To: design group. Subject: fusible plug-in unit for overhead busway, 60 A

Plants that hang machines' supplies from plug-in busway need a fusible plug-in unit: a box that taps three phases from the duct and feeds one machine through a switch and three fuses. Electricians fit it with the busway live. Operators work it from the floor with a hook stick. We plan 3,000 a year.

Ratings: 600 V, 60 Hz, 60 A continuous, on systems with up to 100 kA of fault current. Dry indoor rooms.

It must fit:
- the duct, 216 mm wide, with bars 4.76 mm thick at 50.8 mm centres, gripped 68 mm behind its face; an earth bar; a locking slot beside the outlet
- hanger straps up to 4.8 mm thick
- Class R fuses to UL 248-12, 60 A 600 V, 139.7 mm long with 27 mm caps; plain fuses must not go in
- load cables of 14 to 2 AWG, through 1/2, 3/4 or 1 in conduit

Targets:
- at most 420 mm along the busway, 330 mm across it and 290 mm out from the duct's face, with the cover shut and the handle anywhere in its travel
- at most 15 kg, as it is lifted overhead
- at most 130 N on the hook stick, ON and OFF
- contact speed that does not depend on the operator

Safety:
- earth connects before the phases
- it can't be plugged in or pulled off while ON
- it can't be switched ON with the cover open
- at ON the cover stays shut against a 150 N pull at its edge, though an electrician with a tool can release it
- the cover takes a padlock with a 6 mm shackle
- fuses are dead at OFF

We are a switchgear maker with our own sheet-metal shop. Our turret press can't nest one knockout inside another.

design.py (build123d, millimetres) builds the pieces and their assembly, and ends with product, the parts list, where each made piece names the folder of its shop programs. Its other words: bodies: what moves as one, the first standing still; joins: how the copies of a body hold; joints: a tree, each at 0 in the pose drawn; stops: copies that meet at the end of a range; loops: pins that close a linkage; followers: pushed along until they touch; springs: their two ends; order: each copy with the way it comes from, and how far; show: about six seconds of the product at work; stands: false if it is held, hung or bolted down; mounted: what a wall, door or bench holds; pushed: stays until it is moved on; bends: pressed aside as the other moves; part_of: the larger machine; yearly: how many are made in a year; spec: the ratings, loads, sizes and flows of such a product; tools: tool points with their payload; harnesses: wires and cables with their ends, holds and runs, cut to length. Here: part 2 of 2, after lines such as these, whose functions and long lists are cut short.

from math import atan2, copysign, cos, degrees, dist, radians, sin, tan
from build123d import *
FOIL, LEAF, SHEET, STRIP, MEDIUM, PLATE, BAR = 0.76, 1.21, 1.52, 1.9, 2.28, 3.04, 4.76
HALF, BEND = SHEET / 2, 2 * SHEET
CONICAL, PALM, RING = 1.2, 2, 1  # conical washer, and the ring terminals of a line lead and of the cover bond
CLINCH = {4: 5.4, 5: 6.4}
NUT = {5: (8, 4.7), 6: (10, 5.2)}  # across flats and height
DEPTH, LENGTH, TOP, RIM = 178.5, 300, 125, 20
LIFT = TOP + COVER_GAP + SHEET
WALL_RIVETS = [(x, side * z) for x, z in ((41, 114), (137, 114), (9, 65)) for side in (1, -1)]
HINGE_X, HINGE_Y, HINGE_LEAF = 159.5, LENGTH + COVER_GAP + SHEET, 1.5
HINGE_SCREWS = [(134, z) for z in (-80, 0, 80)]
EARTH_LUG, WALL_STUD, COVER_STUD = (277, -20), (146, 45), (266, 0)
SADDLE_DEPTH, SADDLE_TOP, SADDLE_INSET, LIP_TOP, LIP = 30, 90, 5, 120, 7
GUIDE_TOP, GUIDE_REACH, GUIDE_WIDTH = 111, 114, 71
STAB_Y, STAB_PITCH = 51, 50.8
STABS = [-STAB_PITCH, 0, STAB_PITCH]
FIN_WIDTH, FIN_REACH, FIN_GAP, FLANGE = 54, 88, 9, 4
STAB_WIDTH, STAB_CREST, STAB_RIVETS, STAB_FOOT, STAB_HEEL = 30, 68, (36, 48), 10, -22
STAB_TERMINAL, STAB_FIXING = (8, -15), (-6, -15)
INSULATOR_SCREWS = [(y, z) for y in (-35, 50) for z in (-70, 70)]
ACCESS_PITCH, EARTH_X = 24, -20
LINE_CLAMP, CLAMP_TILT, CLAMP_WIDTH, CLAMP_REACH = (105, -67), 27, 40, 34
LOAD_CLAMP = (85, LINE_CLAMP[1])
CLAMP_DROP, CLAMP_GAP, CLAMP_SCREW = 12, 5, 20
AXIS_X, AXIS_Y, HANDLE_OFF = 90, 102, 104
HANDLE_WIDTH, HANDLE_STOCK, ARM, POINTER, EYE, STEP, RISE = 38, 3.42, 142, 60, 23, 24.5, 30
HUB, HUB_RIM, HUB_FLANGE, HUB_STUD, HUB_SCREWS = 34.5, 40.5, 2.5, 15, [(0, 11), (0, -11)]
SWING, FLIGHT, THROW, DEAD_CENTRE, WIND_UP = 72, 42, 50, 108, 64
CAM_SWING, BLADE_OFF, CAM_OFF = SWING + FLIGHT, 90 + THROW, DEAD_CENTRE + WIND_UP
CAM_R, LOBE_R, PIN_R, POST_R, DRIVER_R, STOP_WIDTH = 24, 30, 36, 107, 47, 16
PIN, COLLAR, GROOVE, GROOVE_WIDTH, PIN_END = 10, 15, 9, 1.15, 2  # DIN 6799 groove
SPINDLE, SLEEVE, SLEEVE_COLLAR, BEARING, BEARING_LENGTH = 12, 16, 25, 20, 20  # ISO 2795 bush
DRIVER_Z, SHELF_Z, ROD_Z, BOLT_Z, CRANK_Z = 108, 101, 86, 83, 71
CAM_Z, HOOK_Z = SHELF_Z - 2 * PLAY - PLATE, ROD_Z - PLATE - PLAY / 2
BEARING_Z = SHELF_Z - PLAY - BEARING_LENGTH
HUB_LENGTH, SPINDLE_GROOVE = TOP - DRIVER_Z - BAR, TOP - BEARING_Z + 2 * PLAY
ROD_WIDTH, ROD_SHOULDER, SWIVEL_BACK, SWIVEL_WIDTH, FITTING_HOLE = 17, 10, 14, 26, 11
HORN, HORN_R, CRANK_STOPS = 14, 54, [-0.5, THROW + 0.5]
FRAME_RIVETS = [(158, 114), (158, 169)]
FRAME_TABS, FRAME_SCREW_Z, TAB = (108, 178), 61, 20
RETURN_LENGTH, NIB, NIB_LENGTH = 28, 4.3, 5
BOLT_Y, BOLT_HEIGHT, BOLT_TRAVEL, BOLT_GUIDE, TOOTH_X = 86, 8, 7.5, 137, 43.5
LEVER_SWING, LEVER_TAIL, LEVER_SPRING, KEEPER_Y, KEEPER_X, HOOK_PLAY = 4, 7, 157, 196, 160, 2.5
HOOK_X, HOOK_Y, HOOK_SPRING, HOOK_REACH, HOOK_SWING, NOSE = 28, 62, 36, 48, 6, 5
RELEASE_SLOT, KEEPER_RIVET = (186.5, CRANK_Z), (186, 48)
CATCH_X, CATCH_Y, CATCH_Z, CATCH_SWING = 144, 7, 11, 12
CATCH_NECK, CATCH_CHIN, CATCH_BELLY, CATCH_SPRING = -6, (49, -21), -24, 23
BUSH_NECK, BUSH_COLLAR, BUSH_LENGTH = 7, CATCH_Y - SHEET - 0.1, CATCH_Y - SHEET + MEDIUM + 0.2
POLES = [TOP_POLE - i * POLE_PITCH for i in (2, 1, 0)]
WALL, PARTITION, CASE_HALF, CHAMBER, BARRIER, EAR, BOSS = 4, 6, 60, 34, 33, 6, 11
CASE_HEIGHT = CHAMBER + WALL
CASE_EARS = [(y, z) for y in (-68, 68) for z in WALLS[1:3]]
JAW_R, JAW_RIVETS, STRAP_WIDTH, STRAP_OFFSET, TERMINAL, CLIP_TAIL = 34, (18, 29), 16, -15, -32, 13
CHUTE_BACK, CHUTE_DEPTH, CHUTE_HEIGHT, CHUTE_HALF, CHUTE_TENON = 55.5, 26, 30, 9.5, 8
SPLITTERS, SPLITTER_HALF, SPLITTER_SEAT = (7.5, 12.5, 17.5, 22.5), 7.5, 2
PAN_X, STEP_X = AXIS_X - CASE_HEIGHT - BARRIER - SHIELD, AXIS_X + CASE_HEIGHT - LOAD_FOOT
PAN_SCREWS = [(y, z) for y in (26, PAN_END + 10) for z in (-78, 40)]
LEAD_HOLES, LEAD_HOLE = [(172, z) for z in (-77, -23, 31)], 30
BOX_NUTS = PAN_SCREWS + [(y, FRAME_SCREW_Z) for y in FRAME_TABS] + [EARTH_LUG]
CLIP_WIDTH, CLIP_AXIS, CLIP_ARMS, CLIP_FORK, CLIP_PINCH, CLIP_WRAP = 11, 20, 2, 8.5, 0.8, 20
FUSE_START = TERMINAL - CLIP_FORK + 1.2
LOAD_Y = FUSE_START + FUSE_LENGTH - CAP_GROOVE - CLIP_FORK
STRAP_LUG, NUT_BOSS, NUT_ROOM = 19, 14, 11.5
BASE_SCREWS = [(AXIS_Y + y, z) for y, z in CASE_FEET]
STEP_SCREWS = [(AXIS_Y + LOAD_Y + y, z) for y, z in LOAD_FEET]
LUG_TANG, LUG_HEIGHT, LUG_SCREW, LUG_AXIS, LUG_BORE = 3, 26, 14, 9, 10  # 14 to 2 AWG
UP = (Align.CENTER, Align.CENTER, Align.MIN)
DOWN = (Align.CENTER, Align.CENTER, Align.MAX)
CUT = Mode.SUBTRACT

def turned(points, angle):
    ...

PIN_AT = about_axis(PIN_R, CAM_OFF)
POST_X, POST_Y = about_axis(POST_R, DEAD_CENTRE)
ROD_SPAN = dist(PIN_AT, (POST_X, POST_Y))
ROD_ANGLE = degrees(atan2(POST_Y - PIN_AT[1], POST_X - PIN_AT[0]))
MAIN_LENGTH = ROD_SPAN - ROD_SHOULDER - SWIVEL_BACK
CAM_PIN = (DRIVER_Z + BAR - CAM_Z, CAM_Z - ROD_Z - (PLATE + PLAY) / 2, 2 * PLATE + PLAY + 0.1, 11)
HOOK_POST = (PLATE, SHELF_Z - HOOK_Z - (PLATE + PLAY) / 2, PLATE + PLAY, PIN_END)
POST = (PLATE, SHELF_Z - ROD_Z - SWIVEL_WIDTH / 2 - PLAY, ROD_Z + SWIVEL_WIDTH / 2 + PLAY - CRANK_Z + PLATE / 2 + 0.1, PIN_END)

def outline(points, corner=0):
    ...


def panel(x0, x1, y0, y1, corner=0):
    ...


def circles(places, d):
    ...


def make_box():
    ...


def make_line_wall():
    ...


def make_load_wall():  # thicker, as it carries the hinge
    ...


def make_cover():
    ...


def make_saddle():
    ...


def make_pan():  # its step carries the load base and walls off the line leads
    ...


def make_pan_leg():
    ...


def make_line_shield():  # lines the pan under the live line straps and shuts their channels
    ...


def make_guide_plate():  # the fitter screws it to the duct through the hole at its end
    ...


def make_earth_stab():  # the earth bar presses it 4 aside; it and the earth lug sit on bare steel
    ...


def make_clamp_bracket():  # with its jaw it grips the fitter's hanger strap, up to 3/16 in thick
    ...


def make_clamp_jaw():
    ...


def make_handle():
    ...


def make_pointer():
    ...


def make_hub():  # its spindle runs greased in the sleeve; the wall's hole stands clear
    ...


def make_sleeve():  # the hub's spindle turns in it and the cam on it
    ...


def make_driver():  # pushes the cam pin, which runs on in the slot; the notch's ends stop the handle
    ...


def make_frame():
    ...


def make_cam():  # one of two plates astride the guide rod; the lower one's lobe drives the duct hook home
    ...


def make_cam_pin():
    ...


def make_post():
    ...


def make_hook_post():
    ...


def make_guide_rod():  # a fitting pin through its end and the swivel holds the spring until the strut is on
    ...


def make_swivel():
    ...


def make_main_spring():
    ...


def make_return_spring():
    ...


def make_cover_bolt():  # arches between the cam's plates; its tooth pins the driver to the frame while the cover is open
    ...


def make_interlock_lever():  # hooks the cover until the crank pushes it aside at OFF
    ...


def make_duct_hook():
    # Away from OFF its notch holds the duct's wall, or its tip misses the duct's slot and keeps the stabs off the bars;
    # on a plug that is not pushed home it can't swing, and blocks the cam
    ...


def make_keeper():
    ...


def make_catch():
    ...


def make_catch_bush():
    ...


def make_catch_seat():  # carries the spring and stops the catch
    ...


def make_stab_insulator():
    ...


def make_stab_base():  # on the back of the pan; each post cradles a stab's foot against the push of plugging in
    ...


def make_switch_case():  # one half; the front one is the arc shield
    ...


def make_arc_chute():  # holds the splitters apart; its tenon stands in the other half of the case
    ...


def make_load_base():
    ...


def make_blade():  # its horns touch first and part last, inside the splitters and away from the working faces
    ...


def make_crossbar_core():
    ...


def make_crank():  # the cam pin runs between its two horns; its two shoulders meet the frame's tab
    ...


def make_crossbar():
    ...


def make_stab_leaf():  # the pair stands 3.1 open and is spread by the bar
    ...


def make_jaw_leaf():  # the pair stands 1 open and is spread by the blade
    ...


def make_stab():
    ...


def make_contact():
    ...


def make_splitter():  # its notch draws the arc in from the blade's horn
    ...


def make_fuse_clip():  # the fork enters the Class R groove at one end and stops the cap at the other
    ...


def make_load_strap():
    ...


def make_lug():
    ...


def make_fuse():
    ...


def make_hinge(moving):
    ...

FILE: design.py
def make_screw(d, length):
    head, height, tip = {4: (8, 3.1, 0.5), 5: (9.5, 3.7, 0.6), 4.2: (8, 3.5, 3.4)}[d]
    with BuildPart() as screw:
        with BuildSketch(Plane.XZ) as section:
            add(outline([(0, -length), (max(d / 2 - tip, 0.4), -length), (d / 2, tip - length), (d / 2, 0), (head / 2, 0), (head / 2, height), (0, height)]))
            fillet(section.vertices().group_by(Axis.Y)[-1].sort_by(Axis.X)[-1], 0.55 * height)
        revolve(axis=Axis.Z)
        with BuildSketch(Plane.XY.offset(height)):
            Rectangle(head / 2, 1)
            Rectangle(1, head / 2)
        extrude(amount=-height / 2, mode=CUT)
    return screw.part


def make_set_screw():  # its round point reaches the floor of the lug's bore
    with BuildPart() as screw:
        Cylinder(4, 20, align=DOWN)
        fillet(screw.edges().sort_by(Axis.Z)[0], 3.5)
        with BuildSketch():
            RegularPolygon(2, 6, major_radius=False)
        extrude(amount=-6.2, mode=CUT)
    return screw.part


def make_nut(d, insert=0):
    flats, height = NUT[d]
    with BuildPart() as nut:
        with BuildSketch():
            RegularPolygon(flats / 2, 6, major_radius=False)
        extrude(amount=height)
        Cylinder(0.45 * flats, height + insert, align=UP)
        Hole(d / 2)
    return nut.part


def make_clinch_nut(d):
    with BuildPart() as nut:
        Cylinder({4: 7.9, 5: 8.7}[d] / 2, 2, align=UP)
        Cylinder(CLINCH[d] / 2, 0.9, align=DOWN)
        Hole(d / 2)
    return nut.part


def make_rivet(d, grip):
    with BuildPart() as rivet:
        with BuildSketch(Plane.XZ):
            with BuildLine():
                head = TangentArc((0, 0.6 * d), (0.875 * d, 0), tangent=(1, 0))
                Polyline(head @ 1, (d / 2, 0), (d / 2, -grip / 2), (0, -grip / 2), head @ 0)
            make_face()
        revolve(axis=Axis.Z)
        mirror(about=Plane.XY.offset(-grip / 2))
    return rivet.part


def make_washer(bore, d, thickness):
    with BuildPart() as washer:
        Cylinder(d / 2, thickness, align=UP)
        Hole(bore / 2)
    return washer.part


def make_stud():
    with BuildPart() as stud:
        Cylinder(5 / 2, 12, align=UP)
        chamfer(stud.edges().sort_by(Axis.Z)[-1], 0.6)
    return stud.part


def make_grommet():
    with BuildPart() as grommet:
        Cylinder(LEAD_HOLE / 2 + 3, SHEET + 5)
        Cylinder(LEAD_HOLE / 2 + 3, SHEET, mode=CUT)
        Cylinder(LEAD_HOLE / 2, SHEET)
        Hole(LEAD_HOLE / 2 - 3)
    return grommet.part


def make_e_clip():
    with BuildPart() as clip:
        with BuildSketch():
            Circle(18.5 / 2)
            add([circles([(0, 0)], GROOVE), panel(0, 10, -3.7, 3.7)], mode=CUT)
        extrude(amount=1.1)
    return clip.part


# Places

TO_COVER, TO_DUCT, TO_LINE, TO_LOAD, OVER = Plane.YZ.location, Rot(Y=-90), Rot(X=90), Rot(X=-90), Rot(X=180)
HOME = Pos(Z=LIFT)
AXIS = HOME * Pos(AXIS_X, AXIS_Y)
BACK = HOME * TO_COVER
COVER = HOME * Pos(X=DEPTH)
HINGE = HOME * Pos(HINGE_X, HINGE_Y)
HUB_AT = AXIS * Pos(Z=TOP) * Rot(Z=HANDLE_OFF)
HANDLE = HUB_AT * Pos(Z=HUB_FLANGE + MEDIUM)
ROTOR = AXIS * Rot(Z=BLADE_OFF)
PIN_PLACE = HOME * Pos(*PIN_AT, CAM_Z)
POST_PLACE = HOME * Pos(POST_X, POST_Y, SHELF_Z)
ROD = HOME * Pos(*PIN_AT, ROD_Z) * Rot(Z=ROD_ANGLE)
SWIVEL = ROD * Pos(X=ROD_SPAN)
LEVER = HOME * Pos(POST_X, POST_Y, CRANK_Z)
HOOK = HOME * Pos(HOOK_X, HOOK_Y, HOOK_Z)
HOOK_POST_PLACE = HOME * Pos(HOOK_X, HOOK_Y, SHELF_Z)
GROOVES = [place * Pos(Z=-sum(pin[1:3])) for place, pin in ((PIN_PLACE, CAM_PIN), (POST_PLACE, POST), (HOOK_POST_PLACE, HOOK_POST))]
GROOVES += [AXIS * Pos(Z=TOP - SPINDLE_GROOVE) * Rot(Z=180)]
CATCH = HOME * Pos(CATCH_X, 0, CATCH_Z)
CATCH_SEAT = CATCH * Pos(CATCH_SPRING, 0, CATCH_BELLY - RETURN_LENGTH)
MAIN_SPRING_AT = ROD * Pos(X=ROD_SHOULDER) * TO_COVER
RETURN_SPRINGS = [BACK * Pos(BOLT_Y, BOLT_Z, SHEET), BACK * Pos(LEVER_SPRING, CRANK_Z, SHEET), CATCH_SEAT * Pos(Y=CATCH_Y + MEDIUM / 2),
                  BACK * Pos(HOOK_SPRING, HOOK_Z, SHEET)]
INSULATOR = BACK * Pos(STAB_Y, 0, -SADDLE_DEPTH)
STAB_PLACES = [INSULATOR * Pos(Y=z) for z in STABS]
EARTH = HOME * Pos(EARTH_X, STAB_Y, SADDLE_TOP)
EARTH_SCREWS = [EARTH * Pos(Y=side * ACCESS_PITCH / 2) for side in (1, -1)]
BONDS = [(HOME * Pos(WALL_STUD[0], LENGTH, WALL_STUD[1]) * TO_LINE, MEDIUM), (COVER * Pos(SHEET, *COVER_STUD) * TO_DUCT, SHEET)]
REAR, FRONT = AXIS * Rot(Z=180) * TO_COVER, AXIS * TO_COVER
CONTACTS = [half * Pos(Y=z) for half in (REAR, FRONT) for z in POLES]
TERMINALS = [place * Pos(TERMINAL, STRAP_OFFSET, CASE_HEIGHT + PLATE) for place in CONTACTS]
CHUTES = [place * Plane((-CHUTE_BACK, 0, 0), (0, 0, 1), (1, 0, 0)).location for place in CONTACTS]
LOAD = FRONT * Pos(LOAD_Y, 0, CASE_HEIGHT)
STRAPS = [LOAD * Pos(Y=z + STRAP_OFFSET) for z in POLES]
CLIPS = [place * Rot(Z=180) for place in TERMINALS[3:]] + [place * Pos(Z=PLATE) for place in STRAPS]
LUGS = [place * Pos(STRAP_LUG, 0, PLATE) for place in STRAPS] + [BACK * Pos(*EARTH_LUG, SHEET) * Rot(Z=90)]
CLIP_TAILS = [place * Pos(-CLIP_TAIL, 0, FOIL) for place in CLIPS]
CONTACT_FIXINGS = [place * Pos(X=CLIP_TAIL) for place in TERMINALS[:3]] + [place * Pos(X=JAW_R - TERMINAL) for place in TERMINALS] + CLIP_TAILS[:3]
BASE_FIXINGS = [(PAN_X - WALL, BASE_SCREWS[:2]), (PAN_X, BASE_SCREWS[2:]), (STEP_X, STEP_SCREWS)]
RINGS = [place * Pos(*STAB_TERMINAL, STAB_FOOT + BAR) for place in STAB_PLACES] + TERMINALS[:3]
JOINTS = [p * Pos(Z=FOIL) for p in CLIPS] + [p * Pos(Z=LUG_TANG) for p in LUGS]
JOINTS += [p * Pos(Z=-BAR) * OVER for p in RINGS[:3]] + [p * Pos(Z=PALM) for p in RINGS[3:]]
TERMINAL_NUTS = [p * Pos(Z=-PLATE) * OVER for p in CLIPS + LUGS[:3] + RINGS[3:]] + [p * Pos(Z=PALM) for p in RINGS[:3]]
CLAMPS = [HOME * Pos(x, y, z) * Rot(Y=-CLAMP_TILT) * Rot(Z=turn) * Pos(Z=-CLAMP_DROP)
          for (x, z), y, turn in ((LINE_CLAMP, 0, 0), (LOAD_CLAMP, LENGTH, 180))]
JAWS = [place * Pos(Z=-MEDIUM - CLAMP_GAP) for place in CLAMPS]
JAW_SCREWS = [place * Pos(0, -CLAMP_SCREW, -MEDIUM) * OVER for place in JAWS]
RIVETS = {"Wall rivet": (4, 2 * SHEET), "Load wall rivet": (4, SHEET + MEDIUM), "Frame rivet": (4, SHEET + PLATE),
          "Keeper rivet": (4, SHEET + MEDIUM), "Catch rivet": (4, SHEET + BUSH_LENGTH + 0.8),
          "Stab rivet": (4, BAR + 2 * LEAF), "Jaw rivet": (3, PLATE + 2 * FOIL)}


if __name__ == "__main__":
    guide, bracket, jaw, spring = make_guide_plate(), make_clamp_bracket(), make_clamp_jaw(), make_return_spring()
    stab, stab_leaf, contact, jaw_leaf = make_stab(), make_stab_leaf(), make_contact(), make_jaw_leaf()
    case, chute, blade, clip = make_switch_case(), make_arc_chute(), make_blade(), make_fuse_clip()
    strap, lug, fuse, set_screw, e_clip = make_load_strap(), make_lug(), make_fuse(), make_set_screw(), make_e_clip()
    m4x6, m4x8, splitter, cam = make_screw(4, 6), make_screw(4, 8), make_splitter(), make_cam()
    m5x8, m5x10, m5x12, m5x16, m5x20, m5x25 = [make_screw(5, length) for length in (8, 10, 12, 16, 20, 25)]
    tapping13, tapping16, nut5, lock_nut5 = make_screw(4.2, 13), make_screw(4.2, 16), make_nut(5), make_nut(5, 1.5)
    clinch4, clinch5, conical, stud, grommet = make_clinch_nut(4), make_clinch_nut(5), make_washer(5.3, 11, CONICAL), make_stud(), make_grommet()
    rivet = {name: make_rivet(*sizes) for name, sizes in RIVETS.items()}
    assembly = Compound(children=[
        HOME * make_box(),  # Box-1
        HOME * make_line_wall(),  # Line wall-1
        HOME * Pos(Y=LENGTH - MEDIUM) * make_load_wall(),  # Load wall-1
        *[HOME * Pos(x, 0, z) * TO_LINE * rivet["Wall rivet"] for x, z in WALL_RIVETS],  # Wall rivet
        *[HOME * Pos(x, LENGTH, z) * TO_LOAD * rivet["Load wall rivet"] for x, z in WALL_RIVETS],  # Load wall rivet
        HOME * make_saddle(),  # Saddle-1
        *[HOME * Pos(Y=STAB_Y) * Rot(X=turn) * Pos(Z=GUIDE_TOP) * guide for turn in (0, 180)],  # Guide plate
        *[BACK * Pos(y, z) * OVER * clinch5 for y, z in BOX_NUTS],  # Box nut
        *[INSULATOR * Pos(y, z, SHEET) * clinch4 for y, z in INSULATOR_SCREWS],  # Insulator nut
        *[place * Pos(Z=-SHEET) * OVER * clinch4 for place in EARTH_SCREWS],  # Earth nut
        EARTH * make_earth_stab(),  # Earth stab-1
        *[place * Pos(Z=STRIP) * m4x6 for place in EARTH_SCREWS],  # Earth screw
        COVER * make_cover(),  # Cover-1
        COVER * make_keeper(),  # Keeper-1
        COVER * Pos(SHEET, *KEEPER_RIVET) * TO_COVER * rivet["Keeper rivet"],  # Keeper rivet-1
        HINGE * make_hinge(False),  # Hinge fixed half-1
        HINGE * make_hinge(True),  # Hinge moving half-1
        *[HOME * Pos(x, LENGTH - MEDIUM, z) * TO_LINE * clinch4 for x, z in HINGE_SCREWS],  # Hinge nut
        *[HOME * Pos(x, LENGTH + HINGE_LEAF, z) * TO_LOAD * m4x8 for x, z in HINGE_SCREWS],  # Hinge screw
        *[place * stud for place, _ in BONDS],  # Bond stud
        *[place * Pos(Z=sheet + RING) * lock_nut5 for place, sheet in BONDS],  # Bond nut
        CATCH * Pos(Y=CATCH_Y) * make_catch(),  # Catch-1
        CATCH * Pos(Y=SHEET) * TO_LOAD * make_catch_bush(),  # Catch bush-1
        CATCH * Pos(Y=SHEET + BUSH_LENGTH) * TO_LOAD * make_washer(4.3, 9, 0.8),  # Catch washer-1
        CATCH * TO_LINE * rivet["Catch rivet"],  # Catch rivet-1
        CATCH_SEAT * Pos(Y=SHEET) * make_catch_seat(),  # Catch seat-1
        *[place * bracket for place in CLAMPS],  # Clamp bracket
        *[place * jaw for place in JAWS],  # Clamp jaw
        *[place * Pos(Y=-CLAMP_SCREW) * clinch5 for place in CLAMPS],  # Clamp nut
        *[place * m5x12 for place in JAW_SCREWS],  # Clamp screw
        *[place * Pos(0, -MEDIUM, CLAMP_DROP) * TO_LINE * m5x10 for place in CLAMPS],  # Bracket screw
        *[place * Pos(0, sheet, CLAMP_DROP) * TO_LOAD * clinch5 for place, sheet in zip(CLAMPS, (SHEET, MEDIUM))],  # Bracket nut
        HANDLE * make_handle(),  # Handle-1
        HUB_AT * Pos(Z=HUB_FLANGE) * make_pointer(),  # Pointer-1
        HUB_AT * make_hub(),  # Hub-1
        HANDLE * Pos(Z=HANDLE_STOCK) * make_nut(6, 1.8),  # Handle nut-1
        *[HANDLE * Pos(x, y, HANDLE_STOCK) * m5x25 for x, y in HUB_SCREWS],  # Handle screw
        AXIS * Pos(Z=DRIVER_Z) * make_driver(),  # Driver-1
        AXIS * Pos(Z=SHELF_Z) * make_frame(),  # Frame-1
        AXIS * Pos(Z=SHELF_Z + PLATE) * make_sleeve(),  # Sleeve-1
        *[HOME * Pos(x, y, TOP) * rivet["Frame rivet"] for x, y in FRAME_RIVETS],  # Frame rivet
        *[BACK * Pos(y, FRAME_SCREW_Z, SHEET + PLATE) * m5x10 for y in FRAME_TABS],  # Frame screw
        *[AXIS * Pos(Z=z) * Rot(Z=CAM_OFF) * cam for z in (CAM_Z, HOOK_Z - PLATE / 2)],  # Cam
        AXIS * Pos(Z=BEARING_Z) * make_washer(SLEEVE, BEARING + 0.04, BEARING_LENGTH),  # Cam bearing-1
        PIN_PLACE * make_cam_pin(),  # Cam pin-1
        POST_PLACE * make_post(),  # Post-1
        HOOK_POST_PLACE * make_hook_post(),  # Hook post-1
        *[place * Pos(Z=-GROOVE_WIDTH) * e_clip for place in GROOVES],  # E clip
        ROD * make_guide_rod(),  # Guide rod-1
        SWIVEL * make_swivel(),  # Swivel-1
        MAIN_SPRING_AT * make_main_spring(),  # Main spring-1
        LEVER * make_interlock_lever(),  # Interlock lever-1
        HOOK * make_duct_hook(),  # Duct hook-1
        HOME * Pos(0, BOLT_Y, BOLT_Z) * make_cover_bolt(),  # Cover bolt-1
        *[place * spring for place in RETURN_SPRINGS],  # Return spring
        INSULATOR * make_stab_insulator(),  # Stab insulator-1
        *[INSULATOR * Pos(y, z, -FLANGE) * OVER * m4x8 for y, z in INSULATOR_SCREWS],  # Insulator screw
        INSULATOR * make_stab_base(),  # Stab base-1
        *[place * stab for place in STAB_PLACES],  # Stab
        *[place * Pos(Z=-STAB_CREST) * Rot(Z=turn) * stab_leaf for place in STAB_PLACES for turn in (0, 180)],  # Stab leaf
        *[place * Pos(0, BAR / 2 + LEAF, z - STAB_CREST) * Rot(X=-90) * rivet["Stab rivet"] for place in STAB_PLACES for z in STAB_RIVETS],  # Stab rivet
        *[place * Pos(*STAB_FIXING, STAB_FOOT) * OVER * tapping16 for place in STAB_PLACES],  # Stab screw
        HOME * make_pan(),  # Pan-1
        HOME * make_pan_leg(),  # Pan leg-1
        *[BACK * Pos(y, z, PAN_X - HALF) * grommet for y, z in LEAD_HOLES],  # Grommet
        *[BACK * Pos(y, z, 2 * SHEET) * m5x8 for y, z in PAN_SCREWS],  # Pan screw
        *[BACK * Pos(y, z, x - SHEET) * OVER * tapping16 for x, row in BASE_FIXINGS for y, z in row],  # Base screw
        HOME * make_line_shield(),  # Line shield-1
        *[half * case for half in (REAR, FRONT)],  # Switch case
        *[FRONT * Pos(y, z, EAR) * m5x20 for y, z in CASE_EARS],  # Case screw
        *[REAR * Pos(y, z, EAR) * lock_nut5 for y, z in CASE_EARS],  # Case nut
        *[place * contact for place in CONTACTS],  # Contact
        *[place * Pos(X=JAW_R) * Rot(Z=turn) * jaw_leaf for place in CONTACTS for turn in (0, 180)],  # Jaw leaf
        *[place * Pos(JAW_R, PLATE / 2 + FOIL, z) * Rot(X=-90) * rivet["Jaw rivet"] for place in CONTACTS for z in JAW_RIVETS],  # Jaw rivet
        *[place * tapping13 for place in CONTACT_FIXINGS],  # Contact screw
        *[place * chute for place in CHUTES],  # Arc chute
        *[place * Pos(SPLITTER_SEAT - CHUTE_BACK, 0, z) * splitter for place in CONTACTS for z in SPLITTERS],  # Splitter
        ROTOR * make_crossbar(),  # Crossbar-1
        ROTOR * make_crossbar_core(),  # Crossbar core-1
        *[ROTOR * Pos(Z=z) * blade for z in POLES],  # Blade
        AXIS * Pos(Z=CRANK_Z) * make_crank(),  # Crank-1
        LOAD * make_load_base(),  # Load base-1
        *[place * strap for place in STRAPS],  # Load strap
        *[place * tapping13 for place in CLIP_TAILS[3:]],  # Strap screw
        *[place * clip for place in CLIPS],  # Fuse clip
        *[place * lug for place in LUGS],  # Lug
        *[place * Pos(LUG_SCREW, 0, LUG_HEIGHT + 4) * set_screw for place in LUGS],  # Lug screw
        *[place * conical for place in JOINTS],  # Terminal washer
        *[place * Pos(Z=CONICAL) * m5x16 for place in JOINTS],  # Terminal screw
        *[place * nut5 for place in TERMINAL_NUTS],  # Terminal nut
        *[place * Pos(FUSE_START - TERMINAL, 0, CLIP_AXIS) * Rot(Y=90) * fuse for place in TERMINALS[3:]],  # Fuse
    ])


# Product

def at(place, *offset):
    return list((place * Pos(Vector(*offset))).position)


def way(place, *direction):
    return list(Vector(at(place, *direction)) - place.position)


def copies(name, first, last):
    return [f"{name}-{i}" for i in range(first, last + 1)]


def put(names, side, travel=40):
    return {"put": [names] if isinstance(names, str) else names, "from": side, "travel": travel}


def group(name, first, *steps):
    return {"group": name, "steps": [{"put": [first] if isinstance(first, str) else first}, *steps]}


def made(material, finish, *names, **more):
    return {name: {"folder": name.lower().replace(" ", "_"), "material": material, "finish": finish, **more} for name in names}


def bought(part, *names, **more):
    return {name: {"bought": part, **more} for name in names}


def tapped(places, top, length, d, pitch, male=False):
    return [{"male": male, "d": d, "pitch": pitch, "from": [x, y, top], "to": [x, y, top - length]} for x, y in places]


def hinge(name, on, place, axis, **more):
    return {"name": name, "type": "hinge", "on": on, "moves": name, "at": at(place), "axis": axis, **more}


def coil_between(copy, place, length, first, second):
    return {"copy": copy, "from": [first, at(place)], "to": [second, at(place, 0, 0, length)]}


def riveted(body, leaf, rivet, i):
    return group(f"{body} {i}", f"{body}-{i}", put(f"{leaf}-{2 * i - 1}", ABOVE), put(f"{leaf}-{2 * i}", BELOW),
                 put(copies(rivet, 2 * i - 1, 2 * i), ABOVE))


def screwed(first, last, side):
    return [put(copies("Terminal washer", first, last), side), put(copies("Terminal screw", first, last), side)]


def line_lead(i):
    stab, switch = RINGS[i], RINGS[i + 3]
    return {"name": f"Line lead {i + 1}", "after": "Terminal screw-11",
            "ends": {"stab": {"on": f"Stab-{i + 1}", "by": "ring M5", "mm2": 25, "at": at(stab), "out": LOAD_END, "row": AHEAD},
                     "switch": {"on": f"Contact-{i + 1}", "by": "ring M5", "mm2": 25, "at": at(switch), "out": LOAD_END, "row": BEHIND,
                                "after": "Terminal screw-14"}},
            "runs": [["stab", 158, at(BACK, *LEAD_HOLES[i], PAN_X), "switch"]],
            "wires": [[f"L{i + 1}", "stab.1", "switch.1", "AWG4 black 600 V", 60]]}


def cover_bond():
    wall, cover = (place * Pos(Z=sheet) for place, sheet in BONDS)
    return {"name": "Cover bond", "after": "Load wall rivet-1",
            "ends": {"wall": {"on": "Bond stud-1", "by": "ring M5", "at": at(wall), "out": ABOVE, "row": LINE_END},
                     "cover": {"on": "Bond stud-2", "by": "ring M5", "at": at(cover), "out": ABOVE, "row": BEHIND}},
            "runs": [{"via": ["wall", 188, at(HOME, 160, 280, 108), "cover"], "cover": "green sleeve"}],
            "wires": [["PE", "wall.1", "cover.1", "AWG10 green flex"]]}


AHEAD, BEHIND, LOAD_END, LINE_END, ABOVE, BELOW = [1, 0, 0], [-1, 0, 0], [0, 1, 0], [0, -1, 0], [0, 0, 1], [0, 0, -1]
GREY, ZINC, YELLOW_ZINC, SILVER = "#9a9ca3 paint", "zinc steel", "#ddd2a4 zinc steel", "silver"
CLAMP_TURNS, BOLT_TILT = CLAMP_GAP / 0.8 * 360, 7.5
THREADS = {"Hub": tapped([(0, 0)], HUB_FLANGE + HUB_STUD, HUB_STUD - 2, 6, 1, male=True),
           "Lug": tapped([(LUG_SCREW, 0)], LUG_HEIGHT, LUG_HEIGHT - LUG_AXIS, 8, 1.25),
           "Lug screw": tapped([(0, 0)], 0, 16.5, 8, 1.25, male=True),
           "Driver": tapped([(p.X, p.Y) for p in turned(HUB_SCREWS, HANDLE_OFF)], BAR, BAR, 5, 0.8)}
PIECES = {
    **made("steel DC01", GREY, "Box", "Line wall", "Cover", "Saddle", "Catch seat"),
    **made("steel DC01", YELLOW_ZINC, "Clamp bracket", "Clamp jaw"),
    **made("steel DC01", ZINC, "Pointer", "Splitter"),
    **made("mild steel S235", GREY, "Load wall", "Guide plate", "Keeper"),
    **made("structural steel S355", ZINC, "Frame", "Cam", "Cam pin", "Post", "Crank", "Guide rod", "Swivel", "Cover bolt", "Interlock lever", "Catch",
           "Driver", "Sleeve", "Duct hook", "Hook post", "Crossbar core"),
    **made("structural steel S355", YELLOW_ZINC, "Handle"),
    **made("free-cutting steel 11SMnPb30", ZINC, "Hub", "Catch bush"),
    **made("galvanised steel DX51D", ZINC, "Pan", "Pan leg"),
    **made("spring steel", "blackened steel", "Main spring", "Return spring"),
    **made("BMC", "black plastic", "Stab insulator", "Switch case", "Load base", "Stab base", "Arc chute"),
    **made("PC V0", "black plastic", "Line shield"),
    **made("BMC", "#8a2c20 plastic", "Crossbar"),
    **made("copper ETP", SILVER, "Stab", "Contact", "Blade", "Load strap"),
    **made("phosphor bronze", SILVER, "Stab leaf", "Earth stab"),
    **made("beryllium copper", SILVER, "Jaw leaf", "Fuse clip", flexible=True),  # mill-hardened C17410, 45% IACS
    **made("aluminium 6061-T6", "tin", "Lug"),
    **bought("Class RK5 cartridge fuse 60 A 600 V, 27 x 139.7", "Fuse", finish="#c9a66b plastic", grams=150),
    **bought("steel butt hinge 200 x 49 x 1.5", "Hinge fixed half", "Hinge moving half", material="steel DC01", finish=GREY),
    **bought("open grommet, hole 30, bore 24, panel 1.5", "Grommet", material="rubber EPDM", finish="black rubber"),
    **bought("sintered bronze bush ISO 2795 16 x 20 x 20, oil filled", "Cam bearing", material="sintered bronze", finish="bronze"),
    # The M4, M5x8, M5x10, handle and clamp screws come with a locking patch to DIN 267-28
    **bought("ISO7045 M4x6", "Earth screw"),
    **bought("ISO7045 M4x8", "Hinge screw", "Insulator screw"),
    **bought("ISO7045 M5x8", "Pan screw"),
    **bought("ISO7045 M5x10", "Bracket screw", "Frame screw"),
    **bought("ISO7045 M5x12", "Clamp screw"),
    **bought("ISO7045 M5x16", "Terminal screw"),
    **bought("ISO7045 M5x20", "Case screw"),
    **bought("ISO7045 M5x25", "Handle screw"),
    # The tapping screws have a cutting flute (type BT) for thermoset
    **bought("TAPPING 4.2x13", "Contact screw", "Strap screw"),
    **bought("TAPPING 4.2x16", "Base screw", "Stab screw"),
    **bought("socket set screw with round point, M8 x 20", "Lug screw", material="steel C45", finish=ZINC),
    **bought("ISO4032 M5", "Terminal nut"),
    **bought("ISO7040 M5", "Case nut", "Bond nut"),
    **bought("ISO7040 M6", "Handle nut"),
    **bought("STUD M5x12", "Bond stud"),
    **bought("CLINCH M4", "Insulator nut", "Earth nut", "Hinge nut"),
    **bought("CLINCH M5", "Box nut", "Bracket nut", "Clamp nut"),
    **bought("conical washer DIN 6796 M5", "Terminal washer", material="spring steel", finish=ZINC),  # drawn pressed flat
    **bought("ISO7089 M4", "Catch washer"),
    **bought("DIN6799 9", "E clip"),
    **{name: {"bought": f"RIVET {d}x{grip:.2f}"} for name, (d, grip) in RIVETS.items()},
}
for name, threads in THREADS.items():
    PIECES[name]["threads"] = threads

# The leads' rings go under their screws and nuts, those of the cover bond with the cover open
ORDER = [
    {"put": ["Box-1"]},
    put(copies("Box nut", 1, 7), BEHIND),
    group("saddle", "Saddle-1", put(copies("Insulator nut", 1, 4), AHEAD), put(copies("Earth nut", 1, 2), BELOW, 10),
          put(copies("Guide plate", 1, 2), BEHIND)),
    put("@saddle", BEHIND),
    # The end walls are riveted and spot welded on before the box is painted, which bonds them to earth
    group("line wall", "Line wall-1", put(["Catch seat-1", "Bracket nut-1"], LOAD_END)),
    put("@line wall", LINE_END), put(copies("Wall rivet", 1, 6), LINE_END),
    group("load wall", "Load wall-1", put(copies("Hinge nut", 1, 3) + ["Bracket nut-2"], LINE_END), put("Bond stud-1", LOAD_END)),
    put("@load wall", LOAD_END), put(copies("Load wall rivet", 1, 6), LOAD_END),
    put("Earth stab-1", BEHIND), put(copies("Earth screw", 1, 2), ABOVE), put("Bond nut-1", LINE_END),
    put("Lug-4", AHEAD), *screwed(10, 10, AHEAD), put("Lug screw-4", AHEAD),
    put("Catch bush-1", LOAD_END), put("Catch-1", LOAD_END), put("Catch washer-1", LOAD_END), put("Catch rivet-1", LINE_END),
    put("Return spring-3", LOAD_END),

    group("cam", "Cam-1", put("Cam pin-1", BELOW), put("Cam bearing-1", BELOW)),
    group("strut", "Guide rod-1", put("Main spring-1", way(ROD, 1, 0, 0), 110), put("Swivel-1", way(ROD, 1, 0, 0))),
    group("lever", "Interlock lever-1", put("Return spring-2", BEHIND)),
    group("hook", "Duct hook-1", put("Return spring-4", BEHIND)),
    group("mechanism", "Frame-1", put("Sleeve-1", ABOVE), put(["Post-1", "Hook post-1"], BELOW), put("@cam", BELOW),
          put("Cover bolt-1", way(Rot(Y=-BOLT_TILT), *BEHIND), 200)
          | {"turn": {"at": at(HOME, BOLT_GUIDE + PLATE / 2, BOLT_Y, BOLT_Z), "axis": LINE_END, "angle": BOLT_TILT}},
          put("Return spring-1", BEHIND, 50), put("@strut", BELOW), put("Cam-2", BELOW), put("@lever", BELOW), put("@hook", BELOW),
          put(copies("E clip", 1, 3), BEHIND, 15), put("Driver-1", ABOVE)),
    put("@mechanism", AHEAD, 270),
    put(copies("Frame rivet", 1, 2), ABOVE), put(copies("Frame screw", 1, 2), AHEAD, 200),
    put("Hub-1", ABOVE, 60), put("E clip-4", AHEAD, 15), put("Pointer-1", ABOVE), put("Handle-1", ABOVE), put("Handle nut-1", ABOVE),
    put(copies("Handle screw", 1, 2), ABOVE, 80),

    *[riveted("Contact", "Jaw leaf", "Jaw rivet", i) for i in range(1, 7)],
    *[riveted("Stab", "Stab leaf", "Stab rivet", i) for i in (1, 2, 3)],
    *[group(f"chute {i}", f"Arc chute-{i}", put(copies("Splitter", 4 * i - 3, 4 * i), way(place, 0, 0, 1))) for i, place in enumerate(CHUTES, 1)],
    group("rotor", "Crossbar core-1", put("Crank-1", ABOVE), put(copies("Blade", 1, 3), BELOW, 170),
          put("Crossbar-1", BELOW)),  # moulded round them
    group("arc shield", "Switch case-2", put(copies("Terminal nut", 1, 3), AHEAD), put([f"@Contact {i}" for i in (4, 5, 6)], AHEAD, 80),
          put(copies("Fuse clip", 1, 3), AHEAD), put(copies("Contact screw", 7, 12), AHEAD), *screwed(1, 3, AHEAD)),
    group("line base", "Switch case-1", put(copies("Terminal nut", 10, 12), BEHIND), put([f"@Contact {i}" for i in (1, 2, 3)], BEHIND, 80),
          put(copies("Contact screw", 1, 6), BEHIND), *screwed(14, 16, BEHIND), put([f"@chute {i}" for i in (1, 2, 3)], AHEAD),
          put("@rotor", AHEAD, 80), put([f"@chute {i}" for i in (4, 5, 6)], AHEAD, 50), put("@arc shield", AHEAD, 80),
          put(copies("Case screw", 1, 4), AHEAD), put(copies("Case nut", 1, 4), BEHIND)),
    group("load base", "Load base-1", put(copies("Terminal nut", 4, 9), AHEAD), put(copies("Load strap", 1, 3), AHEAD),
          put(copies("Fuse clip", 4, 6) + copies("Lug", 1, 3), AHEAD), put(copies("Strap screw", 1, 3), AHEAD),
          *screwed(4, 9, AHEAD), put(copies("Lug screw", 1, 3), AHEAD)),
    # The whole current path is built and torqued on the pan, in the open; the finned insulator goes over the stabs last
    group("switch", "Pan-1", put("Pan leg-1", BEHIND), put(copies("Grommet", 1, 3), AHEAD), put("Line shield-1", AHEAD),
          put("@line base", AHEAD, 110), put("@load base", AHEAD), put("Stab base-1", BEHIND), put(copies("Base screw", 1, 8), BEHIND),
          put(copies("Terminal nut", 13, 15), BEHIND), put([f"@Stab {i}" for i in (1, 2, 3)], BEHIND),
          put(copies("Stab screw", 1, 3), BEHIND), *screwed(11, 13, BEHIND)),
    {"put": ["@switch"], "path": [[0, 0, -5], [300, 0, 0]]},
    put(copies("Pan screw", 1, 4), AHEAD),
    put("Stab insulator-1", BEHIND, 110), put(copies("Insulator screw", 1, 4), BEHIND),

    *[step for i, side in ((1, LINE_END), (2, LOAD_END)) for step in (
        group(f"clamp {i}", f"Clamp bracket-{i}", put(f"Clamp nut-{i}", way(CLAMPS[0], 0, 0, 1)),
              put(f"Clamp jaw-{i}", side), put(f"Clamp screw-{i}", way(CLAMPS[0], 0, 0, -1))),
        put(f"@clamp {i}", side), put(f"Bracket screw-{i}", side))],

    put(copies("Fuse", 1, 3), AHEAD, 60),
    group("cover", "Cover-1", put("Keeper-1", BEHIND), put(["Keeper rivet-1", "Bond stud-2"], AHEAD),
          put("Bond nut-2", BEHIND), put(["Hinge moving half-1", "Hinge fixed half-1"], LOAD_END)),
    put("@cover", AHEAD, 70),
    put(copies("Hinge screw", 1, 3), LOAD_END),
]

product = {
    "name": "Fusible busway plug, 60 A, 600 V",
    "yearly": 3000,
    "pieces": PIECES,
    "bodies": {
        "box": ["Box-1"],
        "handle": ["Handle-1", "Pointer-1", "Hub-1", "Handle nut-1", *copies("Handle screw", 1, 2), "Driver-1", "E clip-4"],
        "cam": ["Cam-1", "Cam-2", "Cam bearing-1", "Cam pin-1", "E clip-1"],
        "swivel": ["Swivel-1"], "rod": ["Guide rod-1", "Main spring-1"],
        "crossbar": ["Crossbar-1", "Crossbar core-1", "Crank-1", *copies("Blade", 1, 3)],
        "interlock": ["Interlock lever-1"], "hook": ["Duct hook-1"], "bolt": ["Cover bolt-1"], "catch": ["Catch-1"],
        "cover": ["Cover-1", "Keeper-1", "Keeper rivet-1", "Hinge moving half-1", "Bond stud-2", "Bond nut-2"],
        **{f"clamp {part} {i}": [f"Clamp {part}-{i}"] for part in ("screw", "jaw") for i in (1, 2)},
    },
    "joins": [
        # Spot welds in sheet, plug and projection welds at pins, sleeve and core
        *[[a, b, "weld"] for a, b in (("Saddle-1", "Box-1"), ("Guide plate-1", "Saddle-1"), ("Guide plate-2", "Saddle-1"),
                                      ("Keeper-1", "Cover-1"), ("Hinge moving half-1", "Cover-1"), ("Catch seat-1", "Line wall-1"),
                                      ("Line wall-1", "Box-1"), ("Load wall-1", "Box-1"), ("Post-1", "Frame-1"), ("Hook post-1", "Frame-1"),
                                      ("Sleeve-1", "Frame-1"), ("Cam pin-1", "Cam-1"), ("Crank-1", "Crossbar core-1"), ("Pan leg-1", "Pan-1"))],
        *[["Cam bearing-1", plate, "press"] for plate in copies("Cam", 1, 2)],
        # Nuts and studs are clinched: the sheet flows into their undercuts
        *[[nut, "Box-1", "press"] for nut in copies("Box nut", 1, 7)],
        *[[nut, "Saddle-1", "press"] for nut in copies("Insulator nut", 1, 4) + copies("Earth nut", 1, 2)],
        *[[nut, "Load wall-1", "press"] for nut in copies("Hinge nut", 1, 3) + ["Bracket nut-2"]],
        ["Bracket nut-1", "Line wall-1", "press"], ["Bond stud-1", "Load wall-1", "press"], ["Bond stud-2", "Cover-1", "press"],
        *[[f"Clamp nut-{i}", f"Clamp bracket-{i}", "press"] for i in (1, 2)],
        *[["Crossbar-1", insert, "overmould"] for insert in copies("Blade", 1, 3) + ["Crossbar core-1"]],
        *[[f"Fuse clip-{i + 1}", f"Fuse-{i % 3 + 1}", "snap"] for i in range(6)],
        *[[grommet, "Pan-1", "snap"] for grommet in copies("Grommet", 1, 3)],
    ],
    # The cover opens only at OFF, and the handle leaves OFF only with the cover shut
    # The lug screws and the slide and tilt of the clamp brackets are the fitter's settings and have no joints
    "joints": [
        hinge("handle", "box", HUB_AT, BELOW, range=[0, SWING], after={"cam": 0}),
        hinge("cam", "handle", AXIS * Pos(Z=CAM_Z), BELOW, range=[0, FLIGHT], after={"handle": SWING}),  # its lead over the handle
        hinge("swivel", "box", SWIVEL, ABOVE),
        {"name": "rod", "type": "slide", "on": "swivel", "moves": "rod", "at": at(SWIVEL, -SWIVEL_BACK, 0, 0), "axis": way(ROD, 1, 0, 0),
         "range": [0, ROD_SPAN - POST_R + PIN_R]},
        hinge("crossbar", "box", AXIS, BELOW, range=CRANK_STOPS),
        hinge("interlock", "box", LEVER, ABOVE, range=[-1, LEVER_SWING]),
        hinge("hook", "box", HOOK, BELOW, range=[0, HOOK_SWING]),
        hinge("catch", "box", CATCH * Pos(Y=CATCH_Y), LOAD_END, range=[0, CATCH_SWING]),
        hinge("cover", "box", HINGE, ABOVE, range=[0, 180], after={"catch": CATCH_SWING}, holds_by=["Catch-1", "Cover-1"]),
        {"name": "bolt", "type": "slide", "on": "box", "moves": "bolt", "at": at(HOME, AXIS_X, BOLT_Y, BOLT_Z), "axis": AHEAD, "range": [0, BOLT_TRAVEL]},
        *[joint for i, screw in enumerate(JAW_SCREWS, 1) for joint in (
            {"name": f"clamp screw {i}", "type": "screw", "on": "box", "moves": f"clamp screw {i}", "at": at(screw),
             "axis": way(screw, 0, 0, -1), "pitch": 0.8, "range": [0, CLAMP_TURNS]},
            {"name": f"clamp jaw {i}", "type": "slide", "on": "box", "moves": f"clamp jaw {i}", "at": at(screw),
             "axis": way(screw, 0, 0, -1), "range": [0, CLAMP_GAP]})],
    ],
    "stops": [
        *[{"joint": joint, "at": angle, "between": pair} for joint, ends, pair in (
            ("handle", (0, SWING), ["Driver-1", "Frame-1"]), ("cam", (0, FLIGHT), ["Cam pin-1", "Driver-1"]),
            ("crossbar", CRANK_STOPS, ["Crank-1", "Frame-1"])) for angle in ends],
        {"joint": "catch", "at": 0, "between": ["Catch-1", "Catch seat-1"]},
        {"joint": "catch", "at": CATCH_SWING, "between": ["Catch-1", "Cover-1"]},
        {"joint": "cover", "at": 0, "between": ["Cover-1", "Line wall-1"]},
    ],
    "loops": [{"between": ["rod", "cam"], "at": at(ROD), "axis": ABOVE}],
    "followers": [
        {"joint": "crossbar", "between": ["Crank-1", "Cam pin-1"], "pushed": True},
        {"joint": "interlock", "between": ["Interlock lever-1", "Crank-1"], "toward": 1},
        {"joint": "hook", "between": ["Duct hook-1", "Cam-2"], "toward": -1},
        {"joint": "bolt", "between": ["Cover bolt-1", "Cover-1"], "toward": 1},
        *[{"joint": f"clamp jaw {i}", "between": [f"Clamp jaw-{i}", f"Clamp screw-{i}"], "toward": -1} for i in (1, 2)],
    ],
    "bends": [[f"Jaw leaf-{i + 1}", f"Blade-{i // 2 % 3 + 1}"] for i in range(12)],
    "springs": [coil_between("Main spring-1", MAIN_SPRING_AT, MAIN_LENGTH, "rod", "swivel"),
                *[coil_between(f"Return spring-{i + 1}", RETURN_SPRINGS[i], RETURN_LENGTH, "box", body)
                  for i, body in enumerate(("bolt", "interlock", "catch", "hook"))]],
    "harnesses": [line_lead(i) for i in range(3)] + [cover_bond()],
    "order": ORDER,
    "show": [*[{"move": {"handle": handle, "cam": lead}, "seconds": seconds} for handle, lead, seconds in (
                 (WIND_UP + 3, 0, 1), (WIND_UP + 3, FLIGHT, 0.1), (SWING, FLIGHT, 0.2),
                 (WIND_UP - FLIGHT - 3, FLIGHT, 1), (WIND_UP - FLIGHT - 3, 0, 0.1), (0, 0, 0.2))],
             {"move": {"catch": CATCH_SWING}, "seconds": 0.4}, {"move": {"cover": 120}, "seconds": 1.4},
             {"move": {"cover": 0}, "seconds": 1.4}, {"move": {"catch": 0}, "seconds": 0.4}],
    "stands": False,
    "mounted": ["Saddle-1"],  # it sits on the duct; the guide plates' screws and two hanger straps hold it there
    "part_of": "plug-in busway",
    "spec": {"volts": 600, "amps": 60, "hz": 60, "ka": 100, "watts_lost": 30, "ip": 20, "grams": 13400,
             "mates": [["Fuse clip-4", "Class R clip 60 A 600 V"], ["Stab leaf-3", "busway stab"], ["Box-1", "conduit knockout"]],
             "swap": {"pull": AHEAD, "grip": "Box-1", "release": "handle", "live": True, "tools": True},
             "work": [{"drive": "handle", "by": "arm", "out": "rod", "travel": 25},
                      {"drive": "cam", "by": "spring", "out": "crossbar", "travel": FLIGHT, "newtons": 3700, "rated": 5400}],
             "loads": [{"joint": "handle", "newtons": 130}]},
}
